**Background**

Drivers of 1/10 radio-controlled racing cars want the steering servo to lie low in the chassis, yet to react faster and hold harder than a brushed one. We need a low-profile, brushless digital servo for this class, complete with horn and lead. We expect to sell 8,000 a year.

**Goals**

- Stall torque of 0.75 N m on 6 V, held for 2 s.
- 0.25 N m held continuously in air of 35 °C.
- 60° of travel in 0.08 s on 6 V.
- At least 50° of steering each side of neutral. A false signal may drive the servo to the end of its travel at full torque without breaking it.
- Free play at the horn of no more than 0.6°.
- A choice of holes for the steering rod, the nearest at most 9 mm from the axis and the furthest at least 17 mm. Full torque is allowed at each.
- The owner can open the servo with a screwdriver to grease the gears.

**Constraints**

- Mount: four M3 screws in rubber bushes for 5.2 mm holes, on a pattern of 49 x 10 mm. The output axis stands on the centre line, 15.25 mm from the nearer pair.
- Output: the 23-tooth spline of 5.9 mm with an M3 centre screw, so that other horns fit.
- Room: 60 mm long, 24 mm wide, 17.5 mm below the underside of the lugs and 37 mm high over the horn. The horn's swing and the lead are not counted.
- Mass: 55 g at most.
- Supply: 4.8 to 7.4 V from the receiver, through a three-contact plug of 2.54 mm pitch, supply in the middle, 3 A a contact.
- Signal: pulses of 1 to 2 ms, neutral at 1.5 ms.
- Environment: outdoor tracks, with dust and splashed water.

## Design

Heights count from the heads of the case screws, x from the middle of the case toward the output.

**1. What the horn asks of the motor**

60° in 0.08 s is 750°/s, or 125 rpm. At 0.75 N m the rod pulls 0.75 / 0.0194 = 39 N in an outer hole at 19.4 mm, and 0.75 / 0.0088 = 85 N in an inner one at 8.8 mm. The inner hole sets the bearing load.

I choose a bought brushless motor, 15 mm across and 15 mm long over its boss. It is wound for 32,800 rpm on 6 V and gives 4.9 mN m at 2.9 A. That current stays below the plug's 3 A and needs only 2.9 x 1.03 ohms = 3.0 V, so stall torque is the same on 4.8 V. The torque sets the ratio, with 70% passed by the train: 0.75 / (0.0049 x 0.7) = 219, which the teeth make 218. Through it a winding for 27,200 rpm would only just reach the 125 rpm, and take 0.087 s from rest.

A stall makes 2.9² x 1.03 = 8.7 W. In 2 s that warms 5.9 g of copper by about 8 K; then the controller cuts back to 0.97 A.

**2. Four stages, folded over the motor**

- Three stages would be simpler. With 3.9:1 kept for the output, the other two need wheels of about 71 teeth. At module 0.3 these measure 21.7 mm over the tips, against 21.6 mm between 1.2 mm walls at the full 24 mm width. I take four: 9:35, 10:35, 10:41 and 10:39.
- Their centre distances add up to 30.8 mm. In a straight line the motor would stand 2.95 mm short of the far mounting holes and cover their screws. So the train folds: from the motor away from the output, then back in a zigzag.
- The motor stands upright. Lying down it would save no height, being as long as it is wide, and would need a right-angle stage.
- The position sensor sits under the output. The motor stands 14.05 mm from that axis, which leaves 0.5 mm between its cradle and the sensor.

The case comes to 40.5 x 21 mm.

**3. Teeth that match their load**

With 70% passed by the greased train, the tooth forces at stall rise from stage to stage:

| Wheel | Force / face | Material |
|---|---|---|
| First | 3.3 N / 1 mm | brass |
| Second | 11 N / 1 mm | 42CrMo4, 30 HRC |
| Third | 34 N / 2.1 mm | 42CrMo4, 40 HRC |
| Output | 96 N / 2.6 mm | 16MnCr5, case-hardened |

Brass throughout would be easier to cut, but I estimate 800 MPa on a brass second wheel's flanks at stall, and it would dent. The output stage has module 0.4, the others 0.3.

Pinions are shifted by +0.4 and wheels by -0.4, which keeps standard centres and nearly removes undercut. Each of the first three wheels is broached to the form of the turned-down teeth of the pinion it sits on, so that form carries the torque.

The first and second gears turn on fixed 1.5 mm pins. The third carries most, so it has ground 2 mm journals in two bronze bushes, with 0.015 mm of play. The second pinion has a plain 2.3 mm foot: with full teeth there it would hit the first wheel; now it clears it by 0.17 mm.

**4. The output shaft and its end stops**

Wheel, shaft, spline and stop lug are one piece, so no joint between them can slip. It runs in three MR106 ball bearings: one below the wheel and two above it, one on the other.

The rod's ball joint may have its centre 4 mm above the horn. With 85 N there, a single upper bearing, 8.85 mm from the lower one, would carry 85 x 22 / 8.85 = 211 N from the rod and 41 N from the teeth: 252 N against a static rating of 218 N. A wider bearing would cut into the stop blocks, so a second MR106 stands on the first and lifts the horn by 2.5 mm. The top one is 11.35 mm from the lowest. Even if it took the whole load alone, it would carry 85 x 24.5 / 11.35 + 32 = 216 N. An inner hole at 8 mm would make that 235 N. In the outer hole the same rod makes about 116 N.

The lug meets two blocks in the cover 95° each side of neutral. At stall it presses with about 125 N on nearly 4 mm², or some 32 MPa. At neutral it points away from the third gear, whose wheel turns at the same height.

**5. Three mouldings and their seals**

The case is of PA6-GF30. Aluminium with the same walls would add about 10 g, and 61 g breaks the limit. The case splits at 3 and 14.2 mm: motor, sensor and board go in from below, gears from above.

I allow the moulds a zone of 0.09 mm for each pin seat. The first pin's upper seat is therefore a slot, 0.1 mm longer toward the second pin.

A 0.7 mm rubber cord in each 0.5 mm seam gap is squeezed by 28%, or by 19% where the bottom cover bows. An O-ring of 0.8 mm seals the shaft, a rubber grommet grips each core of the lead, and the case screws have sealing patches.

**6. Sensing, current and wires**

The motor's Hall sensors commutate but know no absolute angle. A 220° potentiometer turns with the output gear through an acetal insert, so play in the train does not enter its reading.

One four-layer board lies beside the motor. Three phase wires, five Hall wires and the three cores of the lead are soldered to it, and so are the potentiometer's legs. No wire crosses a moving joint. A foam pad on the bottom cover presses the board against four ribs.

**7. Making, at 8,000 a year**

- Middle case, gear cover, bottom cover: injection moulded, in moulds that open along the height. The first two have 1.2 mm walls and 0.5° draft; the shallow bottom cover has a 1 mm floor and no draft.
- Horn: PA6-GF30, moulded over a turned brass hub with a hexagon and a groove.
- Motor pinion: free-cutting steel, turned, hobbed and reamed.
- Other pinions: 16MnCr5, turned, hobbed and case-hardened; the third is ground on its journals.
- Wheels: turned, broached and hobbed; the third is then hardened.
- Output gear: metal injection moulded with lug, spline and pocket; then tapped, hobbed, hardened and ground.
- Bushes: phosphor bronze, turned, knurled and reamed.
- Sensor insert: moulded acetal. Grommet: moulded nitrile. Label and foam pad: die-cut. Board: FR4, etched, placed and reflowed.
- Bought: motor, potentiometer, bearings, pins, shim, O-rings, screws, plug.

**8. Assembly and service**

1. Press the pinion on the motor, each wheel on its own pinion, and the insert and lower bearing on the output gear. Put the motor into the middle case from below and screw it from above.
2. Push in the two pins and the lower bush, which stands on the motor's face.
3. Fit the potentiometer, then the board with its lead; solder them and the motor's wires, and slide in the grommet.
4. Add the greased gears: first, output, third, second. Turn the output gear until its insert finds the sensor's flat.
5. Fit upper bush, shaft ring, shim and the two upper bearings to the gear cover and close it over its seam ring.
6. Close the bottom cover and drive four 2 x 18 screws to 0.08 N m.
7. Calibrate neutral, stick on the label and screw on the horn.

For greasing, the horn screw and the four case screws open the gear room.

**9. Check against the brief**

- Stall torque 0.75 N m: 4.9 mN m x 218 x 0.7 = 0.75 N m, without reserve. To be tested over the full 2 s, as it rests on the 70%; if the train passes less, its ratio must rise.
- 0.25 N m continuous at 35 °C: takes 0.97 A and 0.97 W. To be tested in the shut case. Above 70 °C the controller allows no more than this 0.97 A.
- 60° in 0.08 s: 0.074 s from rest by calculation. At full speed, 903°/s, it takes 0.066 s, and running up the rotor costs 8 ms more. To half speed, 18 g mm² x 1,720 rad/s / 4.9 mN m = 6.3 ms, three quarters of it lost; from there the speed rises with a time constant of 6.5 ms, half of it lost. To be tested, as the drag of grease and shaft ring is not in this sum.
- Travel: met, 95° each way to the stops against 50°. Driving into them at full torque: to be tested, also from full speed on 7.4 V, where the rotor brings 0.16 J, against 0.11 J on 6 V. The peak this puts on lug, blocks and teeth must be worked out first; if they can't bear it, the controller has to slow the motor ahead of the stops.
- Free play: estimated at 0.49° against 0.6°; to be tested. Some sets may run tight and show it at calibration. This stays open: before release the zones of the seats must be added up against the backlash of each mesh. Where they use it up, the moulds need narrower zones or the wheels thinner teeth, within the 0.11° left.
- Rod holes: met, at 8.8, 14.1 and 19.4 mm. Full torque with the ball joint's centre up to 4 mm above the horn: met in the outer two, where the top bearing carries less than 150 N against 218 N. In the inner hole it isn't shown: 216 N rests on the 70%, and a train that passes 75% would make it 231 N. Either the share of the bearing below it must be worked out, or the current limit set by the measured stall torque. A higher joint belongs in the outer two; whether the buyer's rods stay within 4 mm is still to be asked.
- Opening with a screwdriver: met, all five screws have a cross recess.
- Mount, output axis, spline and plug: met, with 5.2 mm holes on 49 x 10 mm, the axis 24.5 - 9.25 = 15.25 mm from the nearer pair, 23 teeth on 5.9 mm with an M3 screw, and 2.54 mm pitch with the supply in the middle.
- Room: met, 54 x 21 mm, 15.8 mm below the lugs and 36.1 mm high, against 60 x 24, 17.5 and 37 mm.
- Mass: met, 51 g against 55 g.
- Supply: met, 2.9 A at the motor's limit and 0.03 A for the electronics, against 3 A a contact. Signal: to be tested with the controller's firmware.
- Dust and splashes: to be tested.

design.py (build123d, millimetres) builds the pieces and their assembly, and ends with product, the parts list, where each made piece names the folder of its shop programs. Its other words: bodies: what moves as one, the first standing still; joins: how the copies of a body hold; joints: a tree, each at 0 in the pose drawn; stops: copies that meet at the end of a range; couples: gears, screws, belts and cables; cables: drawn only; order: each copy with the way it comes from, and how far; show: about six seconds of the product at work; stands: false if it is held, hung or bolted down; mounted: what a wall, door or bench holds; yearly: how many are made in a year; spec: the ratings, loads, sizes and flows of such a product; drives: what moves each axis; tools: tool points with their payload; tolerances: datums, sizes and fits that matter, by piece. Part 1 of 2:

FILE: design.py
"""Low-profile brushless steering servo: 218:1 metal train, 0.75 N m, 0.08 s for 60 degrees on 6 V."""

import math
from collections import namedtuple

from build123d import *


# ---- Case. x runs toward the output end; heights count from the heads of the case screws.
CASE_L, CASE_W, CORNER_R = 40.5, 21, 1.4
WALL = 1.2
DRAFT = 0.5
BASE_Z, LOW_SEAM_Z, HIGH_SEAM_Z, TOP_Z = 0.5, 3, 14.2, 25.8
EDGE_R, INSIDE_R = 0.3, 0.5
LEAD_IN = 0.3  # at the mouth of each seat
LIP_T, LIP_H, LOW_LIP_H, LIP_PLAY = 0.8, 1, 1.5, 0.05  # the lower lip stiffens the bottom cover between its screws
SEAM_CORD, SEAM_GAP = 0.7, 0.5  # the seam rings stand out as a bead; they are squeezed by 28%, by 19% where the bottom cover bows

# ---- Case screws. At 0.08 N m, or 150 N, each head bears with 26 MPa on a plain seat of 5.8 mm2.
SCREW_INSET = 2.1
CASE_SCREW_D, CASE_SCREW_L, CASE_SCREW_PITCH = 2, 18, 0.64
CASE_HEAD_D, CASE_HEAD_H = 3.5, 1.3
CASE_SCREW_HOLE, CASE_SCREW_PILOT, PILOT_DEPTH = 2.2, 1.7, 6
POST_R = 2
NOTCH = 4.25
SCREW_XY = [(sx * (CASE_L / 2 - SCREW_INSET), sy * (CASE_W / 2 - SCREW_INSET)) for sx in (-1, 1) for sy in (-1, 1)]

# ---- Gear cover. The lugs take the rubber bushes and M3 screws of the standard servo mount.
LUG_L, LUG_Z, LUG_T, LUG_R, LUG_ROOT_R = 54, 15.8, 2.6, 1.2, 0.7
MOUNT_X, MOUNT_Y, MOUNT_D, MOUNT_SLOT = 49, 10, 5.2, 3.6
LUG_EDGE_R = 0.2
RIB_W, RIB_ROOT_H, RIB_TIP_H = 2.4, 0.6, 0.2
TAIL_LEDGE_Z, TAIL_SLOPE_X = 22.8, (-17.4, -14.7)
NOSE_LEDGE_Z, NOSE_SLOPE_X = 21.3, (9.2, 13.6)
DOME_D, DOME_DRAFT = 19, 2
COLLAR_D, COLLAR_Z = 12.8, 29.1
CROWN_D, CROWN_Z = 11.4, 29.6
GLAND_BOSS_D, GLAND_BOSS_Z = 8.8, 29.85  # under the hub
HALF_RING_D, HALF_RING_H = 15.4, 0.7
PIN_CAP_D, PIN_CAP_H = 3.7, 0.45
ROOF_Z = TOP_Z - WALL
LABEL_X, LABEL_Y, LABEL_T, LABEL_R, LABEL_GAP = (-14, 8.7), (-9.7, 1.5), 0.1, 1.2, 0.5
LABEL_RECESS, LABEL_MARGIN = 0.15, 0.1

# ---- Gear train: 20 degree involute teeth, pinions shifted out and wheels in
# The pinions' tips are cut back to a land of 0.44 to 0.48 module, so that they keep a tough core under their case.
PRESSURE_ANGLE, SHIFT, SHORT_TIP, BACKLASH = 20, 0.4, 0.87, 0.01
# Two wheels have thinner teeth: the first bears the motor's play in its seat, and the third grows as it is hardened and pressed on.
FIRST_BACKLASH, THIRD_BACKLASH = 0.04, 0.02
Gear = namedtuple("Gear", "module teeth shift addendum backlash", defaults=[1, BACKLASH])
MOTOR_PINION, FIRST_WHEEL = Gear(0.3, 9, SHIFT, SHORT_TIP), Gear(0.3, 35, -SHIFT, backlash=FIRST_BACKLASH)
FIRST_PINION, SECOND_WHEEL = Gear(0.3, 10, SHIFT, SHORT_TIP), Gear(0.3, 35, -SHIFT)
SECOND_PINION, THIRD_WHEEL = Gear(0.3, 10, SHIFT, SHORT_TIP), Gear(0.3, 41, -SHIFT, backlash=THIRD_BACKLASH)
THIRD_PINION, OUTPUT_WHEEL = Gear(0.4, 10, SHIFT, SHORT_TIP), Gear(0.4, 39, -SHIFT)
STAGES = [(MOTOR_PINION, FIRST_WHEEL), (FIRST_PINION, SECOND_WHEEL), (SECOND_PINION, THIRD_WHEEL), (THIRD_PINION, OUTPUT_WHEEL)]
RATIOS = [wheel.teeth / pinion.teeth for pinion, wheel in STAGES]
CENTRES = [pinion.module * (pinion.teeth + wheel.teeth) / 2 for pinion, wheel in STAGES]
FIRST_WHEEL_Z, FIRST_WHEEL_T = 19.2, 1  # brass: 470 MPa on its flanks at stall
SECOND_WHEEL_Z, SECOND_WHEEL_T = 23.1, 1  # steel of 30 HRC: 990 MPa at stall, 570 all day
THIRD_WHEEL_Z, THIRD_WHEEL_T = 20.7, 2.1  # steel of 40 HRC: 1200 MPa at stall, 690 all day
OUTPUT_WHEEL_Z, OUTPUT_WHEEL_T = 17.85, 2.6  # case-hardened: 1580 MPa at stall, 910 all day
MOTOR_PINION_Z, MOTOR_PINION_L = 19, 1.4
FAST_GEAR_Z, FAST_GEAR_L = 18.95, 5.3  # first and second pinion
SLEEVE_D, SLEEVE_L = 2.3, 1.65  # the second pinion's foot, beside the first wheel
STUB_LEAD, BORE_LEAD, GEAR_GAP = 0.25, 0.15, 0.2  # chamfers of stub teeth and of small bores; room beside a wheel's tips
FLOAT_BELOW, FLOAT_ABOVE = 0.05, 0.15
RUN_PLAY = 0.03  # on the diameter
WHEEL_PRESS, MOTOR_PRESS, INSERT_PRESS, BEARING_PRESS, SEAT_PRESS = 0.06, 0.015, 0.03, 0.005, 0.04
BORED_WHEEL_PRESS = 0.035  # the first and second pinion are thin round their bores, which must stay free on the pins
# The first and second gear run greased on pins that are a push fit in the plastic and lie captive; none is longer than PIN_L, or it would lift the cover.
FAST_PIN_D, FAST_PIN_Z, PIN_L, PIN_BOSS_WALL = 1.5, 17.4, 8, 1
# The moulds hold each seat within a zone of 0.09. In the cover the first pin, which carries least, sits in a slot that points at the second.
PIN_POSITION, PIN_SLOT_PLAY = 0.09, 0.1
# The third gear runs on ground journals in two knurled bronze bushes, which pass 77 N to the plastic with 17 MPa.
THIRD_GEAR_Z, THIRD_GEAR_L, JOURNAL_L, JOURNAL_PLAY = 17.65, 5.35, 1.6, 0.015
BUSH_BORE, BUSH_D, BUSH_L, BUSH_PROUD, BUSH_PRESS = 2, 3, 1.7, 0.1, 0.03
LOW_BUSH_TOP, TOP_BUSH_FOOT = THIRD_GEAR_Z - FLOAT_BELOW, THIRD_GEAR_Z + THIRD_GEAR_L + BUSH_PROUD
# Lost motion at the horn: 0.22 degrees in the teeth as fitted, 0.14 in the bushes and 0.13 on the pins.


def pitch_d(gear):
    return gear.module * gear.teeth


def tip_d(gear):
    return gear.module * (gear.teeth + 2 * gear.shift + 2 * gear.addendum)


def root_d(gear):
    return gear.module * (gear.teeth + 2 * gear.shift - 2.5)


def seat_d(pinion):
    """Where the wheel sits, the pinion's teeth are turned down to half their height."""
    return round((tip_d(pinion) + root_d(pinion)) / 2, 1)


def pilot_d(pinion):
    """The drilled hole in a wheel, before it is broached for its pinion."""
    return round(root_d(pinion) + 0.15, 1)


def polar(radius, angle, centre=(0, 0)):
    return centre[0] + radius * math.cos(math.radians(angle)), centre[1] + radius * math.sin(math.radians(angle))


def bearing_to(a, b):
    return math.degrees(math.atan2(b[1] - a[1], b[0] - a[0]))


# ---- Axes. The first and second gear run under the two caps of the cover.
OUTPUT_XY, FIRST_XY, SECOND_ANGLE = (9.25, 0), (-11.4, 0), 32
SECOND_XY = polar(CENTRES[1], SECOND_ANGLE, FIRST_XY)
MOTOR_XY = polar(CENTRES[0], 0, FIRST_XY)
SPAN = math.dist(SECOND_XY, OUTPUT_XY)
SWING = math.degrees(math.acos((CENTRES[2] ** 2 + SPAN**2 - CENTRES[3] ** 2) / (2 * CENTRES[2] * SPAN)))
THIRD_XY = polar(CENTRES[2], bearing_to(SECOND_XY, OUTPUT_XY) - SWING, SECOND_XY)
NEUTRAL, STEER, TRAVEL = -90, 19, 95

# ---- Output gear, its bearings and its seal
BEARING, LOW_BEARING_Z, TOP_BEARING_Z = (6, 10, 2.5), 14.35, 23.2  # at the top a second bearing stands on the first
RING_T, RING_RELIEF = 0.45, 0.15
SHOULDER_D, END_FLOAT = 6.5, 0.15  # the float keeps the case screws from squeezing the bearings
SHAFT_FOOT_Z, SHAFT_TOP_Z = 14.45, 33.6
SPLINE_TEETH, SPLINE_D, SPLINE_ROOT_D, SPLINE_LAND = 23, 5.9, 5.3, 0.16
TAP_D, TAP_PITCH, TAP_DEPTH, TAP_DRILL_DEPTH = 3, 0.5, 6, 7.5
# A lug on the gear meets two blocks of the cover flat on: 123 N at stall, on 3.8 mm2. At neutral it points away from the third gear.
STOP_ANGLE, STOP_LUG_R, STOP_LUG_W, STOP_LUG_Z = round(bearing_to(THIRD_XY, OUTPUT_XY)), 7, 2.6, 22.9
STOP_BLOCK_T, STOP_BLOCK_Z, STOP_CORE_W, STOP_CORE_R = 3.6, 20.75, 1.3, 7.5
INSERT_L, INSERT_W, INSERT_R, INSERT_T, INSERT_Z = 4, 3.6, 1, 1.8, 18.9
CRUSH_R, CRUSH_H = 0.3, 0.05  # ribs that take the play out of the sensor's drive
# The shaft ring is squeezed by 19% in a gland of the cover; a shim above the bearing is the gland's lower wall.
SHAFT_CORD, SHAFT_GLAND_D, SHAFT_GLAND_Z, SHAFT_HOLE_D = 0.8, 7.3, 29.25, 6.3
# In the gland its bore closes to 5.7. Two cones lead it over the shaft: one on the spline's end, and one from the spline's roots up to the journal.
SEAL_LEAD_ANGLE, SEAL_LEAD_D, SEAL_LEAD_R, SEAL_LEAD_Z = 18, 5.2, 1, 30.8  # ISO 3601-2; the lower cone ends inside the hub's countersink
SHIM_BORE, SHIM_D, SHIM_T, SHIM_PLAY = 6.1, 8, 0.1, 0.1
SHIM_Z = TOP_BEARING_Z + 2 * BEARING[2]

# ---- Horn and hub
HORN_L, HORN_W, HORN_T, HORN_Z = 45.2, 11.2, 2.9, 33.2
HORN_HOLE_D, HORN_HOLE_R, HORN_HOLE_PITCH, HORN_HOLES = 1.5, 8.8, 5.3, 3
HORN_REACH = HORN_HOLE_R + (HORN_HOLES - 1) * HORN_HOLE_PITCH
HUB_D, HUB_Z, HUB_RING_D, HUB_WELL_D = 11, 30.2, 7.1, 6.1
HUB_HEX, HUB_HEX_Z, HUB_HEX_H, HUB_WEB, HUB_HOLE_D = 8.4, 0.9, 1.1, 0.8, 3.2
HUB_BORE_D, HUB_MOUTH_D, HUB_CHIP_D, HUB_CHIP_ROOM = 5.4, 6.5, 6, 0.5
HUB_BEVEL = 0.2
HORN_HEAD_D, HORN_HEAD_H, HORN_SCREW_L = 5.7, 1.65, 6

# ---- Middle case, motor and potentiometer
DECK_Z = HIGH_SEAM_Z - WALL  # underside
MOTOR_D, MOTOR_L, MOTOR_FACE_Z, MOTOR_PLAY = 15, 14.2, 15.9, 0.1
MOTOR_BOSS_D, MOTOR_BOSS_H, MOTOR_SHAFT_D = 4, 0.8, 1
MOTOR_CAP_T, MOTOR_CAN_T, WINDING_BORE, WINDING_L, MAGNET_D, MAGNET_L = 2.4, 0.4, 7.6, 8.6, 7, 9.8
MOTOR_BEARING_D, MOTOR_BEARING_W = 3, 1  # 681; the rear cap is as thick as its bearing
HALL_BOARD_T, HALL_SENSOR, HALL_SENSOR_R = 0.6, (1.3, 2.9, 1), 4.6
MOTOR_REAR_Z = MOTOR_FACE_Z - MOTOR_L
OUTLET_ANGLE, OUTLET_W, OUTLET_H = -18, 9, 1
MOTOR_PCD, MOTOR_SCREW_ANGLE, MOTOR_SCREW_D, MOTOR_SCREW_L, MOTOR_SCREW_HOLE = 10, 52, 1.6, 3, 1.8
MOTOR_SCREW_XY = [polar(MOTOR_PCD / 2, MOTOR_SCREW_ANGLE + turn, MOTOR_XY) for turn in (0, 180)]
DRUM_T, DRUM_TOP_Z = 1, MOTOR_FACE_Z + WALL
CRADLE_W, CRADLE_H, REAR_PLAY, SHAFT_RELIEF = 12, 3, 0.4, 0.2
POT_W, POT_H, POT_BUSH_D, POT_BUSH_H = 10, 4, 3.2, 1
POT_SHAFT_D, POT_FLAT = 2, 1.5
POT_EAR_Y, POT_EAR_W, POT_EAR_T = 7.1, 3.6, 0.8
POT_SCREW_D, POT_SCREW_L, POT_SCREW_PILOT, POT_BOSS_Z = 1.7, 5, 1.35, 17.5
POT_SCREW_XY = [(OUTPUT_XY[0], side * POT_EAR_Y) for side in (-1, 1)]
POT_LEG_X, POT_LEG_PITCH, POT_LEG_D, POT_LEG_HOLE = 5, 1.8, 0.5, 0.7
POT_LEG_XY = [(POT_LEG_X, k * POT_LEG_PITCH) for k in (-1, 0, 1)]

# ---- Board, bottom cover and lead
BOARD_X, BOARD_W, BOARD_Z, BOARD_T, BOARD_GAP = (3.2, 18.1), 18.4, 6.2, 0.8, 0.1
LEDGE_X, LEDGE_W, LEDGE_Y = (6, 14), 1.2, 8.2
HALL_XY, HALL_LOOP_X, HALL_LOOP_Z = [(4.6, -3.5 - 1.1 * k) for k in range(5)], 7.7, (2.3, 4.9)
PHASE_XY = [(10.2, -3.5 + 5 * k) for k in range(3)]
LEAD_D, PHASE_WIRE_D, HALL_WIRE_D = 1.4, 0.8, 0.4
LEAD_PITCH, LEAD_HOLE = 1.8, 1.2  # the grommet seals and grips each core in a hole of its own
LEAD_PAD_X, LEAD_Z, MOTOR_WIRE_Z = 16.5, BOARD_Z - LEAD_D / 2, MOTOR_REAR_Z + MOTOR_BEARING_W + HALL_BOARD_T / 2
FLOOR_T, END_BEVEL = 1, 0.7
FLOOR_Z = BASE_Z + FLOOR_T
PAD_X, PAD_L, PAD_W, PAD_T = 13.4, 4, 16, 5  # firm foam, squeezed by 23% under the transistors, holds the board against its ribs with about 5 N
GROMMET_W, GROMMET_TOP_Z, GROMMET_RIM, GROMMET_FLANGE, GROMMET_SQUEEZE, GROMMET_BOOT = 6.6, 7.3, 0.7, 0.8, 0.25, 2.4
PLUG_L, PLUG_W, PLUG_T, PLUG_PITCH, PLUG_XY = 14, 7.9, 2.6, 2.54, (10, 19)  # the 2.54 mm receiver plug

UP = (Align.CENTER, Align.CENTER, Align.MIN)
DOWN = (Align.CENTER, Align.CENTER, Align.MAX)


# ---- Shared sketches and features
def level(z):
    return Plane.XY.offset(z)


def at(xy, z):
    return (*xy, z)


def slope(height, angle=DRAFT):
    return height * math.tan(math.radians(angle))


def flank(gear, inner_d, outer_d):
    """One flank of a tooth, from inside to outside: radius, and degrees from the tooth's middle."""
    pressure = math.radians(PRESSURE_ANGLE)
    base = pitch_d(gear) / 2 * math.cos(pressure)
    thickness = gear.module * (math.pi / 2 + 2 * gear.shift * math.tan(pressure)) - gear.backlash
    start, points = max(base, inner_d / 2), []
    for k in range(5):
        radius = start + (outer_d / 2 - start) * (k / 4) ** 1.5
        roll = math.acos(base / radius)
        half = thickness / pitch_d(gear) + math.tan(pressure) - pressure - math.tan(roll) + roll
        points.append((radius, math.degrees(half)))
    return points


def toothed(gear, inner_d=None, outer_d=None):
    """The outline of a gear, with a tooth on +x."""
    inner_d, outer_d = inner_d or root_d(gear), outer_d or tip_d(gear)
    side, step = flank(gear, inner_d, outer_d), 360 / gear.teeth
    foot, (knee, foot_half), (tip, tip_half) = inner_d / 2, side[0], side[-1]
    edges = []
    for middle in (k * step for k in range(gear.teeth)):
        for hand in (-1, 1):
            edges.append(Edge.make_spline([Vector(polar(radius, middle + hand * half)) for radius, half in side]))
            if knee > foot:
                edges.append(Edge.make_line(polar(foot, middle + hand * foot_half), polar(knee, middle + hand * foot_half)))
        edges.append(Edge.make_three_point_arc(*(polar(tip, middle + turn) for turn in (-tip_half, 0, tip_half))))
        edges.append(Edge.make_three_point_arc(*(polar(foot, middle + turn) for turn in (foot_half, step / 2, step - foot_half))))
    outline = Face(Wire(edges))
    return outline if outline.normal_at().Z > 0 else -outline


def pinion_socket(pinion):
    """What is broached in a wheel: the stub teeth of its pinion, whose tops bite in like a knurl."""
    press = WHEEL_PRESS if pinion == THIRD_PINION else BORED_WHEEL_PRESS
    return dict(gear=pinion, inner_d=pilot_d(pinion), outer_d=seat_d(pinion) - press)


def spline_outline():
    """Straight vee teeth, as thick as their gaps at half height, with a tooth on +x."""
    step = 360 / SPLINE_TEETH
    tip, root = SPLINE_LAND * step / 2, (1 - SPLINE_LAND) * step / 2
    tooth = [(SPLINE_ROOT_D, -root), (SPLINE_D, -tip), (SPLINE_D, tip), (SPLINE_ROOT_D, root)]
    with BuildSketch(mode=Mode.PRIVATE) as outline:
        Polygon(*[polar(d / 2, k * step + turn) for k in range(SPLINE_TEETH) for d, turn in tooth], align=None)
    return outline.sketch


def spline_socket():
    """What is broached in the hub: a push fit without play on the spline's flanks, clear of its roots."""
    with BuildSketch(mode=Mode.PRIVATE) as outline:
        add(spline_outline())
        Circle(HUB_BORE_D / 2)
    return outline.sketch


def case_outline(inset=0):
    with BuildSketch(mode=Mode.PRIVATE) as outline:
        RectangleRounded(CASE_L - 2 * inset, CASE_W - 2 * inset, CORNER_R - inset)
    return outline.sketch


def seam_outline(inset=SEAM_CORD):
    """The step round which a seam ring is stretched; its corners are centred on the screws."""
    with BuildSketch(mode=Mode.PRIVATE) as outline:
        RectangleRounded(CASE_L - 2 * inset, CASE_W - 2 * inset, SCREW_INSET - inset)
    return outline.sketch


def label_outline(grow=0):
    cap_gap = PIN_CAP_D / 2 + LABEL_GAP + EDGE_R
    with BuildSketch(mode=Mode.PRIVATE) as outline:
        with Locations((sum(LABEL_X) / 2, sum(LABEL_Y) / 2)):
            RectangleRounded(LABEL_X[1] - LABEL_X[0] + 2 * grow, LABEL_Y[1] - LABEL_Y[0] + 2 * grow, LABEL_R + grow)
        with Locations(OUTPUT_XY):
            Circle(COLLAR_D / 2 + EDGE_R - grow, mode=Mode.SUBTRACT)
        with Locations((FIRST_XY[0] + cap_gap - grow, FIRST_XY[1] - cap_gap + grow)):
            RectangleRounded(4 * cap_gap, 4 * cap_gap, cap_gap - grow, align=(Align.MAX, Align.MIN), mode=Mode.SUBTRACT)
    return outline.sketch


def room_outline(inset=0):
    """The inside of the case, between its four corner posts."""
    x, y = CASE_L / 2 - WALL - inset, CASE_W / 2 - WALL - inset
    post = SCREW_INSET + POST_R - WALL
    quarter = [(x, y - post), (x - post, y - post), (x - post, y)]
    corners = [(sx * u, sy * v) for sx, sy in ((1, 1), (-1, 1), (-1, -1), (1, -1)) for u, v in quarter[::sx * sy]]
    with BuildSketch(mode=Mode.PRIVATE) as outline:
        with BuildLine():
            FilletPolyline(corners, radius=[INSIDE_R, post - 2 * EDGE_R, INSIDE_R] * 4, close=True)
        make_face()
    return outline.sketch


def cover_profile(inset=0):
    """The gear cover from the side: a ledge and a slope at each end."""
    with BuildSketch(Plane.XZ, mode=Mode.PRIVATE) as profile:
        Polygon((-LUG_L, 0), (LUG_L, 0), (LUG_L, NOSE_LEDGE_Z), (NOSE_SLOPE_X[1], NOSE_LEDGE_Z), (NOSE_SLOPE_X[0], TOP_Z),
                (TAIL_SLOPE_X[1], TOP_Z), (TAIL_SLOPE_X[0], TAIL_LEDGE_Z), (-LUG_L, TAIL_LEDGE_Z), align=None)
        if inset:
            offset(amount=-inset, kind=Kind.INTERSECTION)
        fillet(profile.vertices().filter_by_position(Axis.X, -CASE_L / 2, CASE_L / 2), 2 * EDGE_R)
    return profile.sketch


def cradle_outline(play):
    """Two arcs that hold the motor's can."""
    with BuildSketch(mode=Mode.PRIVATE) as outline:
        with Locations(MOTOR_XY):
            Circle((MOTOR_D + play) / 2 + DRUM_T)
            Circle((MOTOR_D + play) / 2, mode=Mode.SUBTRACT)
            Rectangle(2 * MOTOR_D, CRADLE_W, mode=Mode.INTERSECT)
    return outline.sketch


def drafted(outline, z, height):
    """The outline raised from z, narrowing by the mould's draft; a negative height hangs down."""
    with BuildPart(mode=Mode.PRIVATE) as prism:
        extrude(level(z) * outline, amount=height, dir=(0, 0, 1))
        draft(prism.faces().filter_by(Plane.XY, reverse=True), level(z), math.copysign(DRAFT, height))
    return prism.part


def turned(*points):
    """A round body about z, from its half section (radius, z)."""
    with BuildPart(mode=Mode.PRIVATE) as body:
        with BuildSketch(Plane.XZ):
            Polygon(*points, align=None)
        revolve(axis=Axis.Z)
    return body.part


def seat(d, depth, lead=LEAD_IN):
    """A blind seat with a lead-in; its mouth lies on z = 0, and a negative depth runs down."""
    return turned((0, 0), (d / 2 + lead / 2, 0), (d / 2, math.copysign(lead, depth)), (d / 2, depth), (0, depth))


def slotted_seat(d, play, depth, lead):
    """A blind seat with a lead-in, longer by play along x; its mouth lies on z = 0."""
    with BuildPart(mode=Mode.PRIVATE) as slot:
        with BuildSketch():
            SlotCenterToCenter(play, d + lead)
        extrude(amount=lead, taper=math.degrees(math.atan(1 / 2)))
        extrude(slot.faces().sort_by(Axis.Z)[-1], amount=depth - lead)
    return slot.part


def countersink(d, way):
    """A 90 degree cone with its mouth on z = 0; way is 1 if it runs up, -1 if down."""
    return turned((0, 0), (d / 2, 0), (0, way * d / 2))


def rim(part, z, d):
    """The circular edges of that diameter at that height."""
    return part.edges().filter_by(GeomType.CIRCLE).filter_by(lambda e: abs(e.radius - d / 2) < 0.01 and abs(e.center().Z - z) < 0.01)


PIN_XY = [FIRST_XY, SECOND_XY]


# ---- Case
def cover_skin():
    """The gear cover's outside, as one solid."""
    lug_top = LUG_Z + LUG_T
    with BuildPart(mode=Mode.PRIVATE) as skin:
        # Body and lug plate, both a little wide, so that the blends run out on the sides
        with BuildSketch(level(LUG_Z), mode=Mode.PRIVATE) as plan:
            RectangleRounded(CASE_L, CASE_W + LIP_PLAY, CORNER_R)
        extrude(plan.sketch, amount=TOP_Z - LUG_Z + 1, taper=DRAFT)
        extrude(cover_profile(), amount=CASE_W, both=True, mode=Mode.INTERSECT)
        fillet(skin.edges().filter_by(lambda e: e.bounding_box().min.Z > lug_top and e.length < CASE_W and abs(e.center().Y) > CASE_W / 4), EDGE_R)
        extrude(plan.sketch, amount=HIGH_SEAM_Z - LUG_Z)
        with Locations((0, 0, LUG_Z)):
            Box(LUG_L + 4, CASE_W + 4, LUG_T, align=UP)
        plates = [skin.faces().filter_by(Plane.XY).filter_by_position(Axis.Z, z - 0.01, z + 0.01)[0] for z in (LUG_Z, lug_top)]
        fillet([edge for plate in plates for edge in plate.inner_wires()[0].edges()], LUG_ROOT_R)
        with BuildPart(mode=Mode.INTERSECT):
            with BuildSketch(level(LUG_Z), mode=Mode.PRIVATE) as plan:
                RectangleRounded(LUG_L, CASE_W, LUG_R)
            extrude(plan.sketch, amount=TOP_Z - LUG_Z + 2, taper=DRAFT)
            extrude(plan.sketch, amount=-LUG_Z)
        # Dome over the output gear
        with BuildPart() as dome:
            with Locations(at(OUTPUT_XY, NOSE_LEDGE_Z)):
                Cone(DOME_D / 2, DOME_D / 2 - slope(TOP_Z - NOSE_LEDGE_Z, DOME_DRAFT), TOP_Z - NOSE_LEDGE_Z, align=UP)
            fillet(dome.edges().sort_by(Axis.Z)[-1], 2 * EDGE_R)
        # Shaft collar, and the half ring over the stop lug's track
        with BuildPart() as collar:
            with Locations(at(OUTPUT_XY, TOP_Z)):
                Cone(COLLAR_D / 2 + slope(COLLAR_Z - TOP_Z), COLLAR_D / 2, COLLAR_Z - TOP_Z, align=UP)
                Cylinder(CROWN_D / 2, CROWN_Z - TOP_Z, align=UP)
                Cylinder(GLAND_BOSS_D / 2, GLAND_BOSS_Z - TOP_Z, align=UP)
            fillet(rim(collar, COLLAR_Z, COLLAR_D) + rim(collar, CROWN_Z, CROWN_D), EDGE_R)
        with BuildPart() as ring:
            with Locations(at(OUTPUT_XY, TOP_Z)):
                Cylinder(HALF_RING_D / 2, HALF_RING_H, align=UP)
            fillet(ring.edges().sort_by(Axis.Z)[-1], EDGE_R)
            split(bisect_by=Plane.YZ.offset(OUTPUT_XY[0]))
        # Caps over the first and second pin
        with BuildPart() as caps:
            with Locations(at(FIRST_XY, TOP_Z), at(SECOND_XY, TOP_Z)):
                Cylinder(PIN_CAP_D / 2, PIN_CAP_H, align=UP)
            fillet(caps.edges().group_by(Axis.Z)[-1], EDGE_R)
        # Open mounting holes, and rounded edges on the lugs
        with BuildSketch(level(LUG_Z - 1)):
            with GridLocations(MOUNT_X, MOUNT_Y, 2, 2):
                Circle(MOUNT_D / 2)
            with GridLocations(LUG_L, MOUNT_Y, 2, 2):
                Rectangle(LUG_L - MOUNT_X, MOUNT_SLOT)
        extrude(amount=LUG_T + 2, mode=Mode.SUBTRACT)
        top_edges = skin.edges().filter_by(Plane.XY).filter_by_position(Axis.Z, lug_top - 0.01, lug_top + 0.01)
        fillet(top_edges.filter_by(lambda e: abs(e.center().X) > CASE_L / 2 + LUG_ROOT_R + 0.1), LUG_EDGE_R)
        # A low rib along each lug, which rises from its round tip and climbs the root blend
        with BuildPart() as ribs:
            with BuildSketch(Plane.XZ) as side:
                Polygon((0, lug_top), (LUG_L / 2, lug_top), (LUG_L / 2, lug_top + RIB_TIP_H), (CASE_L / 2 - 0.1, lug_top + RIB_ROOT_H),
                        (CASE_L / 2 - 0.1, lug_top + LUG_T), (0, lug_top + LUG_T), align=None)
                fillet(side.vertices().sort_by_distance((CASE_L / 2, lug_top + RIB_ROOT_H))[0], LUG_ROOT_R + 0.1)
            extrude(amount=RIB_W / 2, both=True)
            mirror(about=Plane.YZ)
            with BuildSketch(level(lug_top)):
                RectangleRounded(LUG_L - 3 * LUG_EDGE_R, RIB_W, 0.45 * RIB_W)
            extrude(amount=LUG_T, mode=Mode.INTERSECT)
        # Recess for the label
        extrude(level(TOP_Z) * label_outline(LABEL_MARGIN), amount=-LABEL_RECESS, mode=Mode.SUBTRACT)
    return skin.part


def stop_block(side):
    """Seen from above, the block that faces the stop lug at that end of its travel; it is cored toward the side wall"""
    with BuildSketch(mode=Mode.PRIVATE) as block:
        with Locations(Location(OUTPUT_XY, STOP_ANGLE + side * TRAVEL)):
            with Locations((0, side * (STOP_LUG_W + STOP_BLOCK_T) / 2)):
                Rectangle(CASE_W, STOP_BLOCK_T, align=(Align.MIN, Align.CENTER))
                SlotCenterPoint((CASE_W, 0), (STOP_CORE_R, 0), STOP_CORE_W, mode=Mode.SUBTRACT)
        Rectangle(CASE_L, CASE_W - WALL, mode=Mode.INTERSECT)
        with Locations(THIRD_XY):
            Circle(tip_d(THIRD_WHEEL) / 2 + GEAR_GAP, mode=Mode.SUBTRACT)
        with Locations(OUTPUT_XY):
            Circle((BEARING[1] + LEAD_IN) / 2, mode=Mode.SUBTRACT)
    return block.sketch


def make_gear_cover():
    bore, outside, width = BEARING
    with BuildPart() as cover:
        add(cover_skin())
        # Gear room
        with BuildPart(mode=Mode.SUBTRACT) as room:
            add(drafted(room_outline(), HIGH_SEAM_Z, TOP_Z - HIGH_SEAM_Z))
            extrude(cover_profile(WALL), amount=CASE_W, both=True, mode=Mode.INTERSECT)
            fillet(room.edges().filter_by(lambda e: e.bounding_box().min.Z > LUG_Z and e.bounding_box().size.Y < CASE_W / 2), EDGE_R)
            with Locations(at(OUTPUT_XY, LUG_Z)):
                Cone(DOME_D / 2 - DRUM_T, DOME_D / 2 - WALL - slope(ROOF_Z - LUG_Z), ROOF_Z - LUG_Z, align=UP)
        # Boss of the upper bearing, and the stop blocks that tie it to the side walls
        with Locations(at(OUTPUT_XY, TOP_BEARING_Z)):
            Cylinder(outside / 2 + WALL, ROOF_Z - TOP_BEARING_Z, align=UP)
        for side in (-1, 1):
            add(drafted(stop_block(side), ROOF_Z, STOP_BLOCK_Z - ROOF_Z))
        # Seat of the third gear's upper bush, ribbed to the bearing's boss and clear of the second wheel
        with BuildSketch(level(ROOF_Z)):
            with Locations(THIRD_XY):
                Circle(BUSH_D / 2 + PIN_BOSS_WALL)
            with Locations(Location(THIRD_XY, bearing_to(THIRD_XY, OUTPUT_XY))):
                Rectangle(CENTRES[3] / 2, WALL, align=(Align.MIN, Align.CENTER))
            with Locations(SECOND_XY):
                Circle(tip_d(SECOND_WHEEL) / 2 + GEAR_GAP, mode=Mode.SUBTRACT)
        extrude(amount=TOP_BUSH_FOOT + BUSH_PROUD - ROOF_Z)
        with Locations(at(THIRD_XY, TOP_BUSH_FOOT + BUSH_PROUD)):
            add(seat(BUSH_D, BUSH_L - BUSH_PROUD, BORE_LEAD), mode=Mode.SUBTRACT)
        # Bearing seat, recess of the shim, and gland of the shaft ring
        with Locations(at(OUTPUT_XY, TOP_BEARING_Z)):
            add(seat(outside - SEAT_PRESS, 2 * width), mode=Mode.SUBTRACT)
            Cylinder((SHIM_D + SHIM_PLAY) / 2, 2 * width + SHIM_T + SHIM_PLAY, align=UP, mode=Mode.SUBTRACT)
            Cylinder(SHAFT_HOLE_D / 2, GLAND_BOSS_Z - TOP_BEARING_Z, align=UP, mode=Mode.SUBTRACT)
        mouth = SHIM_Z + SHIM_T + SHIM_PLAY
        with Locations(at(OUTPUT_XY, mouth)):
            add(seat(SHAFT_GLAND_D, SHAFT_GLAND_Z - mouth, BORE_LEAD), mode=Mode.SUBTRACT)
        # Upper seats of the gear pins, one slotted and one round
        mouth = FAST_GEAR_Z + FAST_GEAR_L + FLOAT_ABOVE
        depth = FAST_PIN_Z + PIN_L + FLOAT_BELOW - mouth
        with Locations(*[at(xy, mouth) for xy in PIN_XY]):
            Cylinder(FAST_PIN_D / 2 + PIN_BOSS_WALL, ROOF_Z - mouth, align=UP)
        with Locations(Location(at(FIRST_XY, mouth), SECOND_ANGLE)):
            add(slotted_seat(FAST_PIN_D, PIN_SLOT_PLAY, depth, BORE_LEAD), mode=Mode.SUBTRACT)
        with Locations(at(SECOND_XY, mouth)):
            add(seat(FAST_PIN_D, depth, BORE_LEAD), mode=Mode.SUBTRACT)
        # Pilot holes of the case screws
        with Locations(*[at(xy, HIGH_SEAM_Z) for xy in SCREW_XY]):
            add(seat(CASE_SCREW_PILOT, PILOT_DEPTH), mode=Mode.SUBTRACT)
    return cover.part


def grommet_neck(grow=0):
    """The notch for the grommet, seen along x."""
    with BuildSketch(Plane.YZ, mode=Mode.PRIVATE) as neck:
        with Locations((0, LOW_SEAM_Z)):
            Trapezoid(GROMMET_W + 2 * grow, GROMMET_TOP_Z - LOW_SEAM_Z + grow, 90 - 4 * DRAFT, align=(Align.CENTER, Align.MIN))
        fillet(neck.vertices().group_by(Axis.Y)[-1], 1 + grow)
    return neck.sketch


def make_middle_case():
    bore, outside, width = BEARING
    pocket_r = (MOTOR_D + MOTOR_PLAY) / 2
    with BuildPart() as case:
        extrude(level(LOW_SEAM_Z) * case_outline(), amount=HIGH_SEAM_Z - SEAM_GAP - LOW_SEAM_Z, taper=DRAFT)
        extrude(level(HIGH_SEAM_Z) * seam_outline(), amount=-SEAM_GAP)
        # Lip that locates the gear cover, and the drum over the motor
        extrude(level(HIGH_SEAM_Z) * room_outline(LIP_PLAY), amount=LIP_H)
        chamfer(case.edges().group_by(Axis.Z)[-1], LEAD_IN / 2)
        extrude(level(HIGH_SEAM_Z) * room_outline(LIP_PLAY + LIP_T), amount=LIP_H, mode=Mode.SUBTRACT)
        with Locations(at(MOTOR_XY, HIGH_SEAM_Z)):
            Cylinder(pocket_r + DRUM_T, DRUM_TOP_Z - HIGH_SEAM_Z, align=UP)
        # Room under the deck, and the motor's pocket
        with BuildPart(mode=Mode.SUBTRACT) as room:
            add(drafted(room_outline(), LOW_SEAM_Z, DECK_Z - LOW_SEAM_Z))
            fillet(room.edges().group_by(Axis.Z)[-1], EDGE_R)
        extrude(level(DECK_Z) * cradle_outline(MOTOR_PLAY), amount=-CRADLE_H)
        with Locations(at(MOTOR_XY, DECK_Z - CRADLE_H)):
            add(turned((0, 0), (pocket_r + LEAD_IN / 2, 0), (pocket_r + slope(MOTOR_FACE_Z - DECK_Z + CRADLE_H), LEAD_IN),
                       (pocket_r, MOTOR_FACE_Z - DECK_Z + CRADLE_H), (0, MOTOR_FACE_Z - DECK_Z + CRADLE_H)), mode=Mode.SUBTRACT)
        # Lower seats of the gear pins, and of the third gear's bush, which stands on the motor's face
        mouth = FAST_GEAR_Z - FLOAT_BELOW
        with Locations(*[at(xy, mouth) for xy in PIN_XY]):
            Cylinder(FAST_PIN_D / 2 + PIN_BOSS_WALL, mouth - DRUM_TOP_Z, align=DOWN)
            add(seat(FAST_PIN_D, FAST_PIN_Z - mouth, BORE_LEAD), mode=Mode.SUBTRACT)
        mouth = LOW_BUSH_TOP - BUSH_PROUD
        with Locations(at(THIRD_XY, mouth)):
            Cylinder(BUSH_D / 2 + WALL, mouth - DRUM_TOP_Z, align=DOWN)
            add(seat(BUSH_D, MOTOR_FACE_Z - mouth, BORE_LEAD), mode=Mode.SUBTRACT)
        with Locations(at(MOTOR_XY, MOTOR_FACE_Z)):
            add(seat(MOTOR_BOSS_D + RUN_PLAY, MOTOR_PINION_Z + MOTOR_PINION_L - MOTOR_FACE_Z), mode=Mode.SUBTRACT)
        with Locations(*[at(xy, MOTOR_FACE_Z) for xy in MOTOR_SCREW_XY]):
            Cylinder(MOTOR_SCREW_HOLE / 2, WALL, align=UP, mode=Mode.SUBTRACT)
        # Seat of the lower bearing, relief for its inner ring, and the hole that centres the potentiometer
        with Locations(at(OUTPUT_XY, LOW_BEARING_Z + width)):
            Cylinder(outside / 2 + WALL, LOW_BEARING_Z + width - HIGH_SEAM_Z, align=DOWN)
            add(seat(outside, -width - END_FLOAT), mode=Mode.SUBTRACT)
            Cylinder(outside / 2 - RING_T, width + END_FLOAT + RING_RELIEF, align=DOWN, mode=Mode.SUBTRACT)
        with Locations(at(OUTPUT_XY, DECK_Z)):
            add(seat(POT_BUSH_D + RUN_PLAY, WALL), mode=Mode.SUBTRACT)
        with Locations(*[at(xy, HIGH_SEAM_Z) for xy in POT_SCREW_XY]):
            Cone(POT_SCREW_D + slope(POT_BOSS_Z - HIGH_SEAM_Z), POT_SCREW_D, POT_BOSS_Z - HIGH_SEAM_Z, align=UP)
        with Locations(*[at(xy, DECK_Z) for xy in POT_SCREW_XY]):
            add(seat(POT_SCREW_PILOT, POT_BOSS_Z - DECK_Z), mode=Mode.SUBTRACT)
        # Ribs on which the board stops
        with BuildSketch(mode=Mode.PRIVATE) as rib:
            Rectangle(LEDGE_W, WALL + 0.1)
        with Locations(*[(x, side * (LEDGE_Y + WALL / 2)) for x in LEDGE_X for side in (-1, 1)]):
            add(drafted(rib.sketch, DECK_Z, BOARD_Z + BOARD_T - DECK_Z))
        # Notch for the grommet, and holes of the case screws
        extrude(Pos(CASE_L / 2, 0, 0) * grommet_neck(), amount=-2 * WALL, mode=Mode.SUBTRACT)
        with Locations(*[at(xy, LOW_SEAM_Z) for xy in SCREW_XY]):
            Cone(CASE_SCREW_HOLE / 2 + slope(HIGH_SEAM_Z - LOW_SEAM_Z), CASE_SCREW_HOLE / 2, HIGH_SEAM_Z - LOW_SEAM_Z, align=UP, mode=Mode.SUBTRACT)
    return case.part


def make_bottom_cover():
    with BuildPart() as cover:
        extrude(level(BASE_Z) * case_outline(), amount=LOW_SEAM_Z - SEAM_GAP - BASE_Z)
        # Corner notches for the screw heads, and broken edges between them
        with BuildSketch(level(BASE_Z)):
            with GridLocations(CASE_L, CASE_W, 2, 2):
                RectangleRounded(2 * NOTCH, 2 * NOTCH, NOTCH - SCREW_INSET)
        extrude(amount=CASE_HEAD_H - BASE_Z, mode=Mode.SUBTRACT)
        chamfer(cover.edges().group_by(Axis.Z)[0].filter_by(lambda e: abs(e.center().X) > CASE_L / 2 - 0.01), END_BEVEL)
        fillet(cover.edges().group_by(Axis.Z)[0].filter_by(lambda e: abs(e.center().Y) > CASE_W / 2 - 0.01), EDGE_R)
        # Rebate of the seam ring, lip and room
        extrude(level(LOW_SEAM_Z) * seam_outline(), amount=-SEAM_GAP)
        extrude(level(LOW_SEAM_Z) * room_outline(LIP_PLAY), amount=LOW_LIP_H)
        chamfer(cover.edges().group_by(Axis.Z)[-1], LEAD_IN / 2)
        with BuildPart(mode=Mode.SUBTRACT) as room:
            extrude(level(FLOOR_Z) * room_outline(LIP_PLAY + LIP_T), amount=LOW_SEAM_Z + LOW_LIP_H - FLOOR_Z)
            fillet(room.edges().group_by(Axis.Z)[0], EDGE_R)
        with Locations((CASE_L / 2, 0, LOW_SEAM_Z)):
            Box(2 * NOTCH, GROMMET_W + 2 * (GROMMET_RIM + LEAD_IN), LOW_LIP_H, align=UP, mode=Mode.SUBTRACT)
        # Cradle for the motor's rear cap, and a relief under its shaft
        extrude(level(FLOOR_Z) * cradle_outline(REAR_PLAY), amount=LIP_T)
        with Locations(at(MOTOR_XY, FLOOR_Z)):
            Cylinder(MOTOR_BOSS_D / 2, SHAFT_RELIEF, align=DOWN, mode=Mode.SUBTRACT)
        # Holes of the case screws
        with Locations(*[at(xy, BASE_Z) for xy in SCREW_XY]):
            Cylinder(CASE_SCREW_HOLE / 2, LOW_SEAM_Z - BASE_Z, align=UP, mode=Mode.SUBTRACT)
    return cover.part


def make_label():
    with BuildPart() as label:
        extrude(label_outline(), amount=LABEL_T)
    return label.part


def make_insulating_pad():
    """Self-adhesive foam, at its free thickness."""
    with BuildPart() as pad:
        with BuildSketch():
            RectangleRounded(PAD_L, PAD_W, 1)
        extrude(amount=PAD_T)
    return pad.part


def lead_holes():
    with BuildSketch(Plane.YZ, mode=Mode.PRIVATE) as holes:
        with Locations((0, LEAD_Z)):
            with GridLocations(LEAD_PITCH, 0, 3, 1):
                Circle(LEAD_HOLE / 2)
    return holes.sketch


def make_grommet():
    """x = 0 is the outside of the end wall. The neck is larger than its notch all round."""
    with BuildPart() as grommet:
        extrude(grommet_neck(GROMMET_SQUEEZE), amount=-WALL - LIP_PLAY)
        extrude(grommet.faces().sort_by(Axis.Z)[0], amount=GROMMET_SQUEEZE)
        extrude(grommet_neck(GROMMET_RIM), amount=GROMMET_FLANGE)
        extrude(Pos(-WALL - LIP_PLAY, 0, 0) * grommet_neck(GROMMET_RIM), amount=-GROMMET_FLANGE)
        for x, wall in ((GROMMET_FLANGE, 1.2), (GROMMET_BOOT, 0.9)):
            with BuildSketch(Plane.YZ.offset(x)):
                with Locations((0, LEAD_Z)):
                    SlotCenterToCenter(2 * LEAD_PITCH, LEAD_HOLE + 2 * wall)
        loft(ruled=True)
        extrude(lead_holes(), amount=GROMMET_BOOT, both=True, mode=Mode.SUBTRACT)
    return grommet.part


# ---- Gears, each but the output gear standing on z = 0
def pinion_profile(name, stock=0):
    """A pinion's turned blank from its foot up, as (diameter, z); stock is what is ground off its journals."""
    if name == "motor":
        return [(tip_d(MOTOR_PINION), 0), (tip_d(MOTOR_PINION), MOTOR_PINION_L)]
    if name == "first":
        tip, stub, shoulder = tip_d(FIRST_PINION), seat_d(FIRST_PINION), FIRST_WHEEL_Z + FIRST_WHEEL_T - FAST_GEAR_Z
        return [(stub - 2 * STUB_LEAD, 0), (stub, STUB_LEAD), (stub, shoulder), (tip, shoulder), (tip, FAST_GEAR_L)]
    if name == "second":
        tip, stub, shoulder = tip_d(SECOND_PINION), seat_d(SECOND_PINION), SECOND_WHEEL_Z - FAST_GEAR_Z
        return [(SLEEVE_D, 0), (SLEEVE_D, SLEEVE_L), (tip, SLEEVE_L), (tip, shoulder), (stub, shoulder),
                (stub, FAST_GEAR_L - STUB_LEAD), (stub - 2 * STUB_LEAD, FAST_GEAR_L)]
    tip, stub, journal = tip_d(THIRD_PINION), seat_d(THIRD_PINION), BUSH_BORE - JOURNAL_PLAY + stock
    shoulder, top, end = JOURNAL_L + THIRD_WHEEL_Z - THIRD_GEAR_Z, JOURNAL_L + THIRD_GEAR_L, 2 * JOURNAL_L + THIRD_GEAR_L
    return [(journal - 2 * BORE_LEAD, 0), (journal, BORE_LEAD), (journal, JOURNAL_L), (tip - 2 * BORE_LEAD, JOURNAL_L), (tip, JOURNAL_L + BORE_LEAD),
            (tip, shoulder), (stub, shoulder), (stub, top - STUB_LEAD), (stub - 2 * STUB_LEAD, top),
            (journal, top), (journal, end - BORE_LEAD), (journal - 2 * BORE_LEAD, end)]


def hobbed_pinion(gear, profile, bore=0):
    length = profile[-1][1]
    with BuildPart() as pinion:
        add(turned((0, 0), *[(d / 2, z) for d, z in profile], (0, length)))
        extrude(toothed(gear._replace(addendum=1)), amount=length, mode=Mode.INTERSECT)
        if bore:
            Hole(bore / 2)
            add(countersink(bore + 2 * BORE_LEAD, 1), mode=Mode.SUBTRACT)
    return pinion.part


def make_motor_pinion():
    return hobbed_pinion(MOTOR_PINION, pinion_profile("motor"), MOTOR_SHAFT_D - MOTOR_PRESS)


def make_first_pinion():
    return hobbed_pinion(FIRST_PINION, pinion_profile("first"), FAST_PIN_D + RUN_PLAY)


def make_second_pinion():
    return hobbed_pinion(SECOND_PINION, pinion_profile("second"), FAST_PIN_D + RUN_PLAY)


def make_third_pinion():
    return hobbed_pinion(THIRD_PINION, pinion_profile("third"))


def make_bush():
    """z = 0 is the end that faces the gear."""
    with BuildPart() as bush:
        Cylinder((BUSH_D + BUSH_PRESS) / 2, BUSH_L, align=UP)
        chamfer(bush.edges().sort_by(Axis.Z)[-1], BUSH_PROUD)
        Hole(BUSH_BORE / 2)
        add(countersink(BUSH_BORE + 2 * BORE_LEAD, 1), mode=Mode.SUBTRACT)
    return bush.part


def keyed_wheel(gear, thickness, pinion, mouth_z):
    """The socket is countersunk on the face at mouth_z, where the pinion enters."""
    with BuildPart() as wheel:
        extrude(toothed(gear), amount=thickness)
        extrude(toothed(**pinion_socket(pinion)), amount=thickness, mode=Mode.SUBTRACT)
        with Locations((0, 0, mouth_z)):
            add(countersink(seat_d(pinion) + BORE_LEAD, -1 if mouth_z else 1), mode=Mode.SUBTRACT)
    return wheel.part


def make_first_wheel():
    return keyed_wheel(FIRST_WHEEL, FIRST_WHEEL_T, FIRST_PINION, FIRST_WHEEL_T)


def make_second_wheel():
    return keyed_wheel(SECOND_WHEEL, SECOND_WHEEL_T, SECOND_PINION, 0)


def make_third_wheel():
    return keyed_wheel(THIRD_WHEEL, THIRD_WHEEL_T, THIRD_PINION, 0)


def insert_outline(grow=0):
    with BuildSketch(mode=Mode.PRIVATE) as outline:
        RectangleRounded(INSERT_W + grow, INSERT_L + grow, INSERT_R + grow / 2)
    return outline.sketch


def seal_lead(radius):
    """The length in which a lead-in of the shaft ring rises to that radius."""
    return (radius - SEAL_LEAD_D / 2) / slope(1, SEAL_LEAD_ANGLE)


def output_shaft(stock=0):
    """The output gear without its wheel and thread; stock, with the mould's draft, is what is ground off its journals."""
    low, top, shoulder = (BEARING[0] + BEARING_PRESS + stock) / 2, (BEARING[0] - BEARING_PRESS + stock) / 2, SHOULDER_D / 2
    end, journal_z = SEAL_LEAD_D / 2, SEAL_LEAD_Z - seal_lead(top)
    low_shoulder_z, wheel_top, lean = LOW_BEARING_Z + BEARING[2], OUTPUT_WHEEL_Z + OUTPUT_WHEEL_T, slope(journal_z - TOP_BEARING_Z) if stock else 0
    with BuildPart(mode=Mode.PRIVATE) as shaft:
        add(turned((0, SHAFT_FOOT_Z), (low - LEAD_IN, SHAFT_FOOT_Z), (low, SHAFT_FOOT_Z + LEAD_IN), (low, low_shoulder_z), (shoulder, low_shoulder_z),
                   (shoulder, TOP_BEARING_Z), (top + lean, TOP_BEARING_Z), (top, journal_z), (end, SEAL_LEAD_Z), (0, SEAL_LEAD_Z)))
        fillet(rim(shaft, journal_z, 2 * top), SEAL_LEAD_R)
        # Spline: its grooves run out on the journal's lead-in, and its end tapers down to the roots
        with BuildPart():
            extrude(level(journal_z) * spline_outline(), amount=SHAFT_TOP_Z - journal_z)
            add(turned((0, journal_z), (end + slope(SHAFT_TOP_Z - journal_z, SEAL_LEAD_ANGLE), journal_z), (end, SHAFT_TOP_Z), (0, SHAFT_TOP_Z)), mode=Mode.INTERSECT)
        # Stop lug
        with BuildSketch(level(wheel_top)) as lug:
            Rectangle(STOP_LUG_R, STOP_LUG_W, rotation=STOP_ANGLE, align=(Align.MIN, Align.CENTER))
            Circle(STOP_LUG_R, mode=Mode.INTERSECT)
        extrude(amount=STOP_LUG_Z - wheel_top)
    return shaft.part


def insert_pocket():
    """It keys the sensor insert at its far end, and widens toward the shaft's foot."""
    with BuildPart(mode=Mode.PRIVATE) as pocket:
        extrude(level(INSERT_Z) * insert_outline(), amount=INSERT_T)
        add(drafted(insert_outline(2 * slope(INSERT_Z - SHAFT_FOOT_Z)), SHAFT_FOOT_Z, INSERT_Z - SHAFT_FOOT_Z))
    return pocket.part


def make_output_gear():
    """Heights as in the case, turned as at neutral."""
    with BuildPart() as gear:
        add(output_shaft())
        extrude(level(OUTPUT_WHEEL_Z) * toothed(OUTPUT_WHEEL), amount=OUTPUT_WHEEL_T)
        add(insert_pocket(), mode=Mode.SUBTRACT)
        # M3 for the horn screw
        drill_r = (TAP_D - TAP_PITCH) / 2
        with Locations((0, 0, SHAFT_TOP_Z)):
            add(turned((0, 0), (TAP_D / 2 + BORE_LEAD, 0), (TAP_D / 2, -BORE_LEAD), (TAP_D / 2, -TAP_DEPTH), (drill_r, -TAP_DEPTH), (drill_r, -TAP_DRILL_DEPTH),
                       (0, -TAP_DRILL_DEPTH - slope(drill_r, 31))), mode=Mode.SUBTRACT)
    return gear.part


def flatted():
    """The potentiometer's D shaft."""
    with BuildSketch(mode=Mode.PRIVATE) as outline:
        Circle(POT_SHAFT_D / 2)
        with Locations((POT_FLAT - POT_SHAFT_D / 2, 0)):
            Rectangle(POT_SHAFT_D, 2 * POT_SHAFT_D, align=(Align.MIN, Align.CENTER), mode=Mode.SUBTRACT)
    return outline.sketch

def make_sensor_insert():
    with BuildPart() as insert:
        extrude(insert_outline(INSERT_PRESS), amount=INSERT_T)
        chamfer(insert.edges().group_by(Axis.Z)[-1], LEAD_IN)
        extrude(flatted(), amount=INSERT_T, mode=Mode.SUBTRACT)
        # Crush ribs: two on each flat, and one that presses the shaft against its own flat
        with GridLocations(INSERT_W + 2 * (CRUSH_H - CRUSH_R), INSERT_L - 2 * (INSERT_R + CRUSH_R), 2, 2):
            Cylinder(CRUSH_R, INSERT_T - LEAD_IN, align=UP)
        with Locations((CRUSH_H - CRUSH_R - POT_SHAFT_D / 2, 0)):
            Cylinder(CRUSH_R, INSERT_T, align=UP)
        add(turned((0, 0), (POT_SHAFT_D / 2 + LEAD_IN / 2, 0), (POT_SHAFT_D / 2 - LEAD_IN / 2, 1.5 * LEAD_IN), (0, 1.5 * LEAD_IN)), mode=Mode.SUBTRACT)
    return insert.part


# ---- Horn, with z = 0 on its underside
def hub_neck():
    """The part of the hub round which the horn is moulded: a hexagon over a groove"""
    with BuildPart(mode=Mode.PRIVATE) as neck:
        with BuildSketch(level(HUB_HEX_Z)):
            RegularPolygon(HUB_HEX / 2, 6, major_radius=False)
        extrude(amount=HUB_HEX_H)
        Cylinder(HUB_RING_D / 2, HORN_T, align=UP)
    return neck.part


def make_hub():
    foot, shaft_end = HUB_Z - HORN_Z, SHAFT_TOP_Z - HORN_Z
    with BuildPart() as hub:
        Cylinder(HUB_D / 2, -foot, align=DOWN)
        chamfer(rim(hub, foot, HUB_D), EDGE_R / 2)
        add(hub_neck(), rotation=(0, 0, NEUTRAL))
        with Locations((0, 0, HORN_T)):
            CounterBoreHole(HUB_HOLE_D / 2, HUB_WELL_D / 2, HORN_T - shaft_end - HUB_WEB)
        chamfer(rim(hub, HORN_T, HUB_WELL_D), HUB_BEVEL)
        # Socket for the 23-tooth spline, with a countersunk mouth and room for the broach's chips
        extrude(level(foot) * spline_socket(), amount=shaft_end - foot, mode=Mode.SUBTRACT)
        with Locations((0, 0, shaft_end)):
            Cylinder(HUB_CHIP_D / 2, HUB_CHIP_ROOM, align=DOWN, mode=Mode.SUBTRACT)
        with Locations((0, 0, foot)):
            add(countersink(HUB_MOUTH_D, 1), mode=Mode.SUBTRACT)
    return hub.part


def make_horn():
    with BuildPart() as horn:
        with BuildSketch():
            SlotOverall(HORN_L, HORN_W)
        extrude(amount=HORN_T, taper=2 * DRAFT)
        fillet(horn.edges().group_by(Axis.Z)[-1], EDGE_R / 2)
        with Locations(*[(side * (HORN_HOLE_R + k * HORN_HOLE_PITCH), 0) for side in (-1, 1) for k in range(HORN_HOLES)]):
            Hole(HORN_HOLE_D / 2)
        add(hub_neck(), mode=Mode.SUBTRACT)
    return horn.part


def board_outline():
    """It fits between the side walls, and its notches pass a pull on the lead to the case's posts."""
    post = SCREW_INSET + POST_R + BOARD_GAP
    with BuildSketch(mode=Mode.PRIVATE) as outline:
        with Locations((sum(BOARD_X) / 2, 0)):
            Rectangle(BOARD_X[1] - BOARD_X[0], BOARD_W)
        with GridLocations(CASE_L, CASE_W, 2, 2):
            RectangleRounded(2 * post, 2 * post, POST_R + BOARD_GAP, mode=Mode.SUBTRACT)
        fillet(outline.vertices().filter_by(lambda v: abs(v.Y) > BOARD_W / 2 - BOARD_GAP), INSIDE_R)
    return outline.sketch


def make_board():
    with BuildPart() as board:
        extrude(board_outline(), amount=BOARD_T)
        with Locations(*POT_LEG_XY):
            Hole(POT_LEG_HOLE / 2)
    return board.part


# ---- Bought parts
def make_motor_can():
    """The front face lies on z = 0."""
    with BuildPart() as can:
        Cylinder(MOTOR_D / 2, MOTOR_L, align=DOWN)
        chamfer(can.edges().filter_by(GeomType.CIRCLE), LEAD_IN)
        Cylinder(MOTOR_BOSS_D / 2, MOTOR_BOSS_H, align=UP)
        with Locations((0, 0, -MOTOR_CAP_T)):
            Cylinder(MOTOR_D / 2 - MOTOR_CAN_T, MOTOR_L - MOTOR_CAP_T - MOTOR_BEARING_W, align=DOWN, mode=Mode.SUBTRACT)
        with Locations((0, 0, -MOTOR_CAP_T), (0, 0, -MOTOR_L)):
            Cylinder(MOTOR_BEARING_D / 2, MOTOR_BEARING_W, align=UP, mode=Mode.SUBTRACT)
        # Outlet of the eight wires
        with Locations(Location((0, 0, MOTOR_BEARING_W - MOTOR_L), OUTLET_ANGLE)):
            Box(MOTOR_D, OUTLET_W, OUTLET_H, align=(Align.MIN, Align.CENTER, Align.MIN), mode=Mode.SUBTRACT)
        with Locations((0, 0, MOTOR_BOSS_H)):
            Hole((MOTOR_SHAFT_D + LEAD_IN) / 2, MOTOR_CAP_T + MOTOR_BOSS_H)
        with PolarLocations(MOTOR_PCD / 2, 2, MOTOR_SCREW_ANGLE):
            Hole(MOTOR_SCREW_D / 2, MOTOR_CAP_T)
    return can.part


def make_motor_winding():
    with BuildPart() as winding:
        with BuildSketch(level(-MOTOR_CAP_T)):
            Circle(MOTOR_D / 2 - MOTOR_CAN_T)
            Circle(WINDING_BORE / 2, mode=Mode.SUBTRACT)
        extrude(amount=-WINDING_L)
    return winding.part


def make_motor_hall_board():
    """Three Hall sensors, a third of a turn apart, round the magnet's rear end."""
    with BuildPart() as board:
        Cylinder(MOTOR_D / 2 - MOTOR_CAN_T, HALL_BOARD_T, align=UP)
        Hole(MOTOR_BEARING_D / 2)
        with Locations((0, 0, HALL_BOARD_T)):
            with PolarLocations(HALL_SENSOR_R, 3):
                Box(*HALL_SENSOR, align=UP)
    return board.part


def make_motor_bearing():
    with BuildPart() as bearing:
        Cylinder(MOTOR_BEARING_D / 2, MOTOR_BEARING_W, align=UP)
        Hole((MOTOR_SHAFT_D + RUN_PLAY) / 2)
    return bearing.part


def make_motor_rotor():
    with BuildPart() as rotor:
        # The shaft's rear end lies open, flush with the cap, and takes the force that presses the pinion on
        with Locations((0, 0, -MOTOR_L)):
            Cylinder(MOTOR_SHAFT_D / 2, MOTOR_PINION_Z + MOTOR_PINION_L - MOTOR_FACE_Z + MOTOR_L, align=UP)
        chamfer(rotor.edges().sort_by(Axis.Z)[-1], MOTOR_SHAFT_D / 10)
        with Locations((0, 0, -MOTOR_CAP_T - FLOAT_ABOVE)):
            Cylinder(MAGNET_D / 2, MAGNET_L, align=DOWN)
    return rotor.part


def make_pot_body():
    """The mounting face lies on z = 0."""
    with BuildPart() as body:
        with BuildSketch():
            RectangleRounded(POT_W, POT_W, 1.5)
        extrude(amount=-POT_H)
        with BuildSketch():
            SlotCenterToCenter(2 * POT_EAR_Y, POT_EAR_W, rotation=90)
            with GridLocations(0, 2 * POT_EAR_Y, 1, 2):
                Circle(POT_SCREW_D / 2 + 0.1, mode=Mode.SUBTRACT)
        extrude(amount=-POT_EAR_T)
        Cylinder(POT_BUSH_D / 2, POT_BUSH_H, align=UP)
        with Locations(*[(x - OUTPUT_XY[0], y, -POT_H) for x, y in POT_LEG_XY]):
            Cylinder(POT_LEG_D / 2, DECK_Z - POT_H - BOARD_Z + BOARD_T, align=DOWN)
        with Locations((0, 0, POT_BUSH_H)):
            Hole((POT_SHAFT_D + RUN_PLAY) / 2, POT_BUSH_H + POT_H - 1)
    return body.part


def make_pot_shaft():
    flat_z, top = INSERT_Z - DECK_Z - LEAD_IN, INSERT_Z + INSERT_T - DECK_Z - END_FLOAT - FLOAT_ABOVE
    with BuildPart() as shaft:
        with Locations((0, 0, flat_z)):
            Cylinder(POT_SHAFT_D / 2, flat_z + POT_H - 1, align=DOWN)
        extrude(level(flat_z) * flatted(), amount=top - flat_z)
        chamfer(shaft.edges().group_by(Axis.Z)[-1], BORE_LEAD)
    return shaft.part


def bearing_ring(inner):
    """One ring of a miniature ball bearing; the balls and their cage are one band on the outer ring"""
    bore, outside, width = BEARING
    with BuildPart() as ring:
        if inner:
            add(turned((bore / 2, 0), (bore / 2 + RING_T, 0), (bore / 2 + RING_T, width), (bore / 2, width)))
        else:
            race, land = bore / 2 + RING_T + RUN_PLAY / 2, outside / 2 - RING_T
            add(turned((land, 0), (outside / 2, 0), (outside / 2, width), (land, width), (land, width - EDGE_R), (race, width - EDGE_R), (race, EDGE_R), (land, EDGE_R)))
        chamfer(rim(ring, 0, BEARING[not inner]) + rim(ring, width, BEARING[not inner]), RING_RELIEF)
    return ring.part


def make_top_bearing_inner():
    return bearing_ring(True)


def make_top_bearing_outer():
    return bearing_ring(False)


def make_low_bearing_inner():
    return bearing_ring(True)


def make_low_bearing_outer():
    return bearing_ring(False)
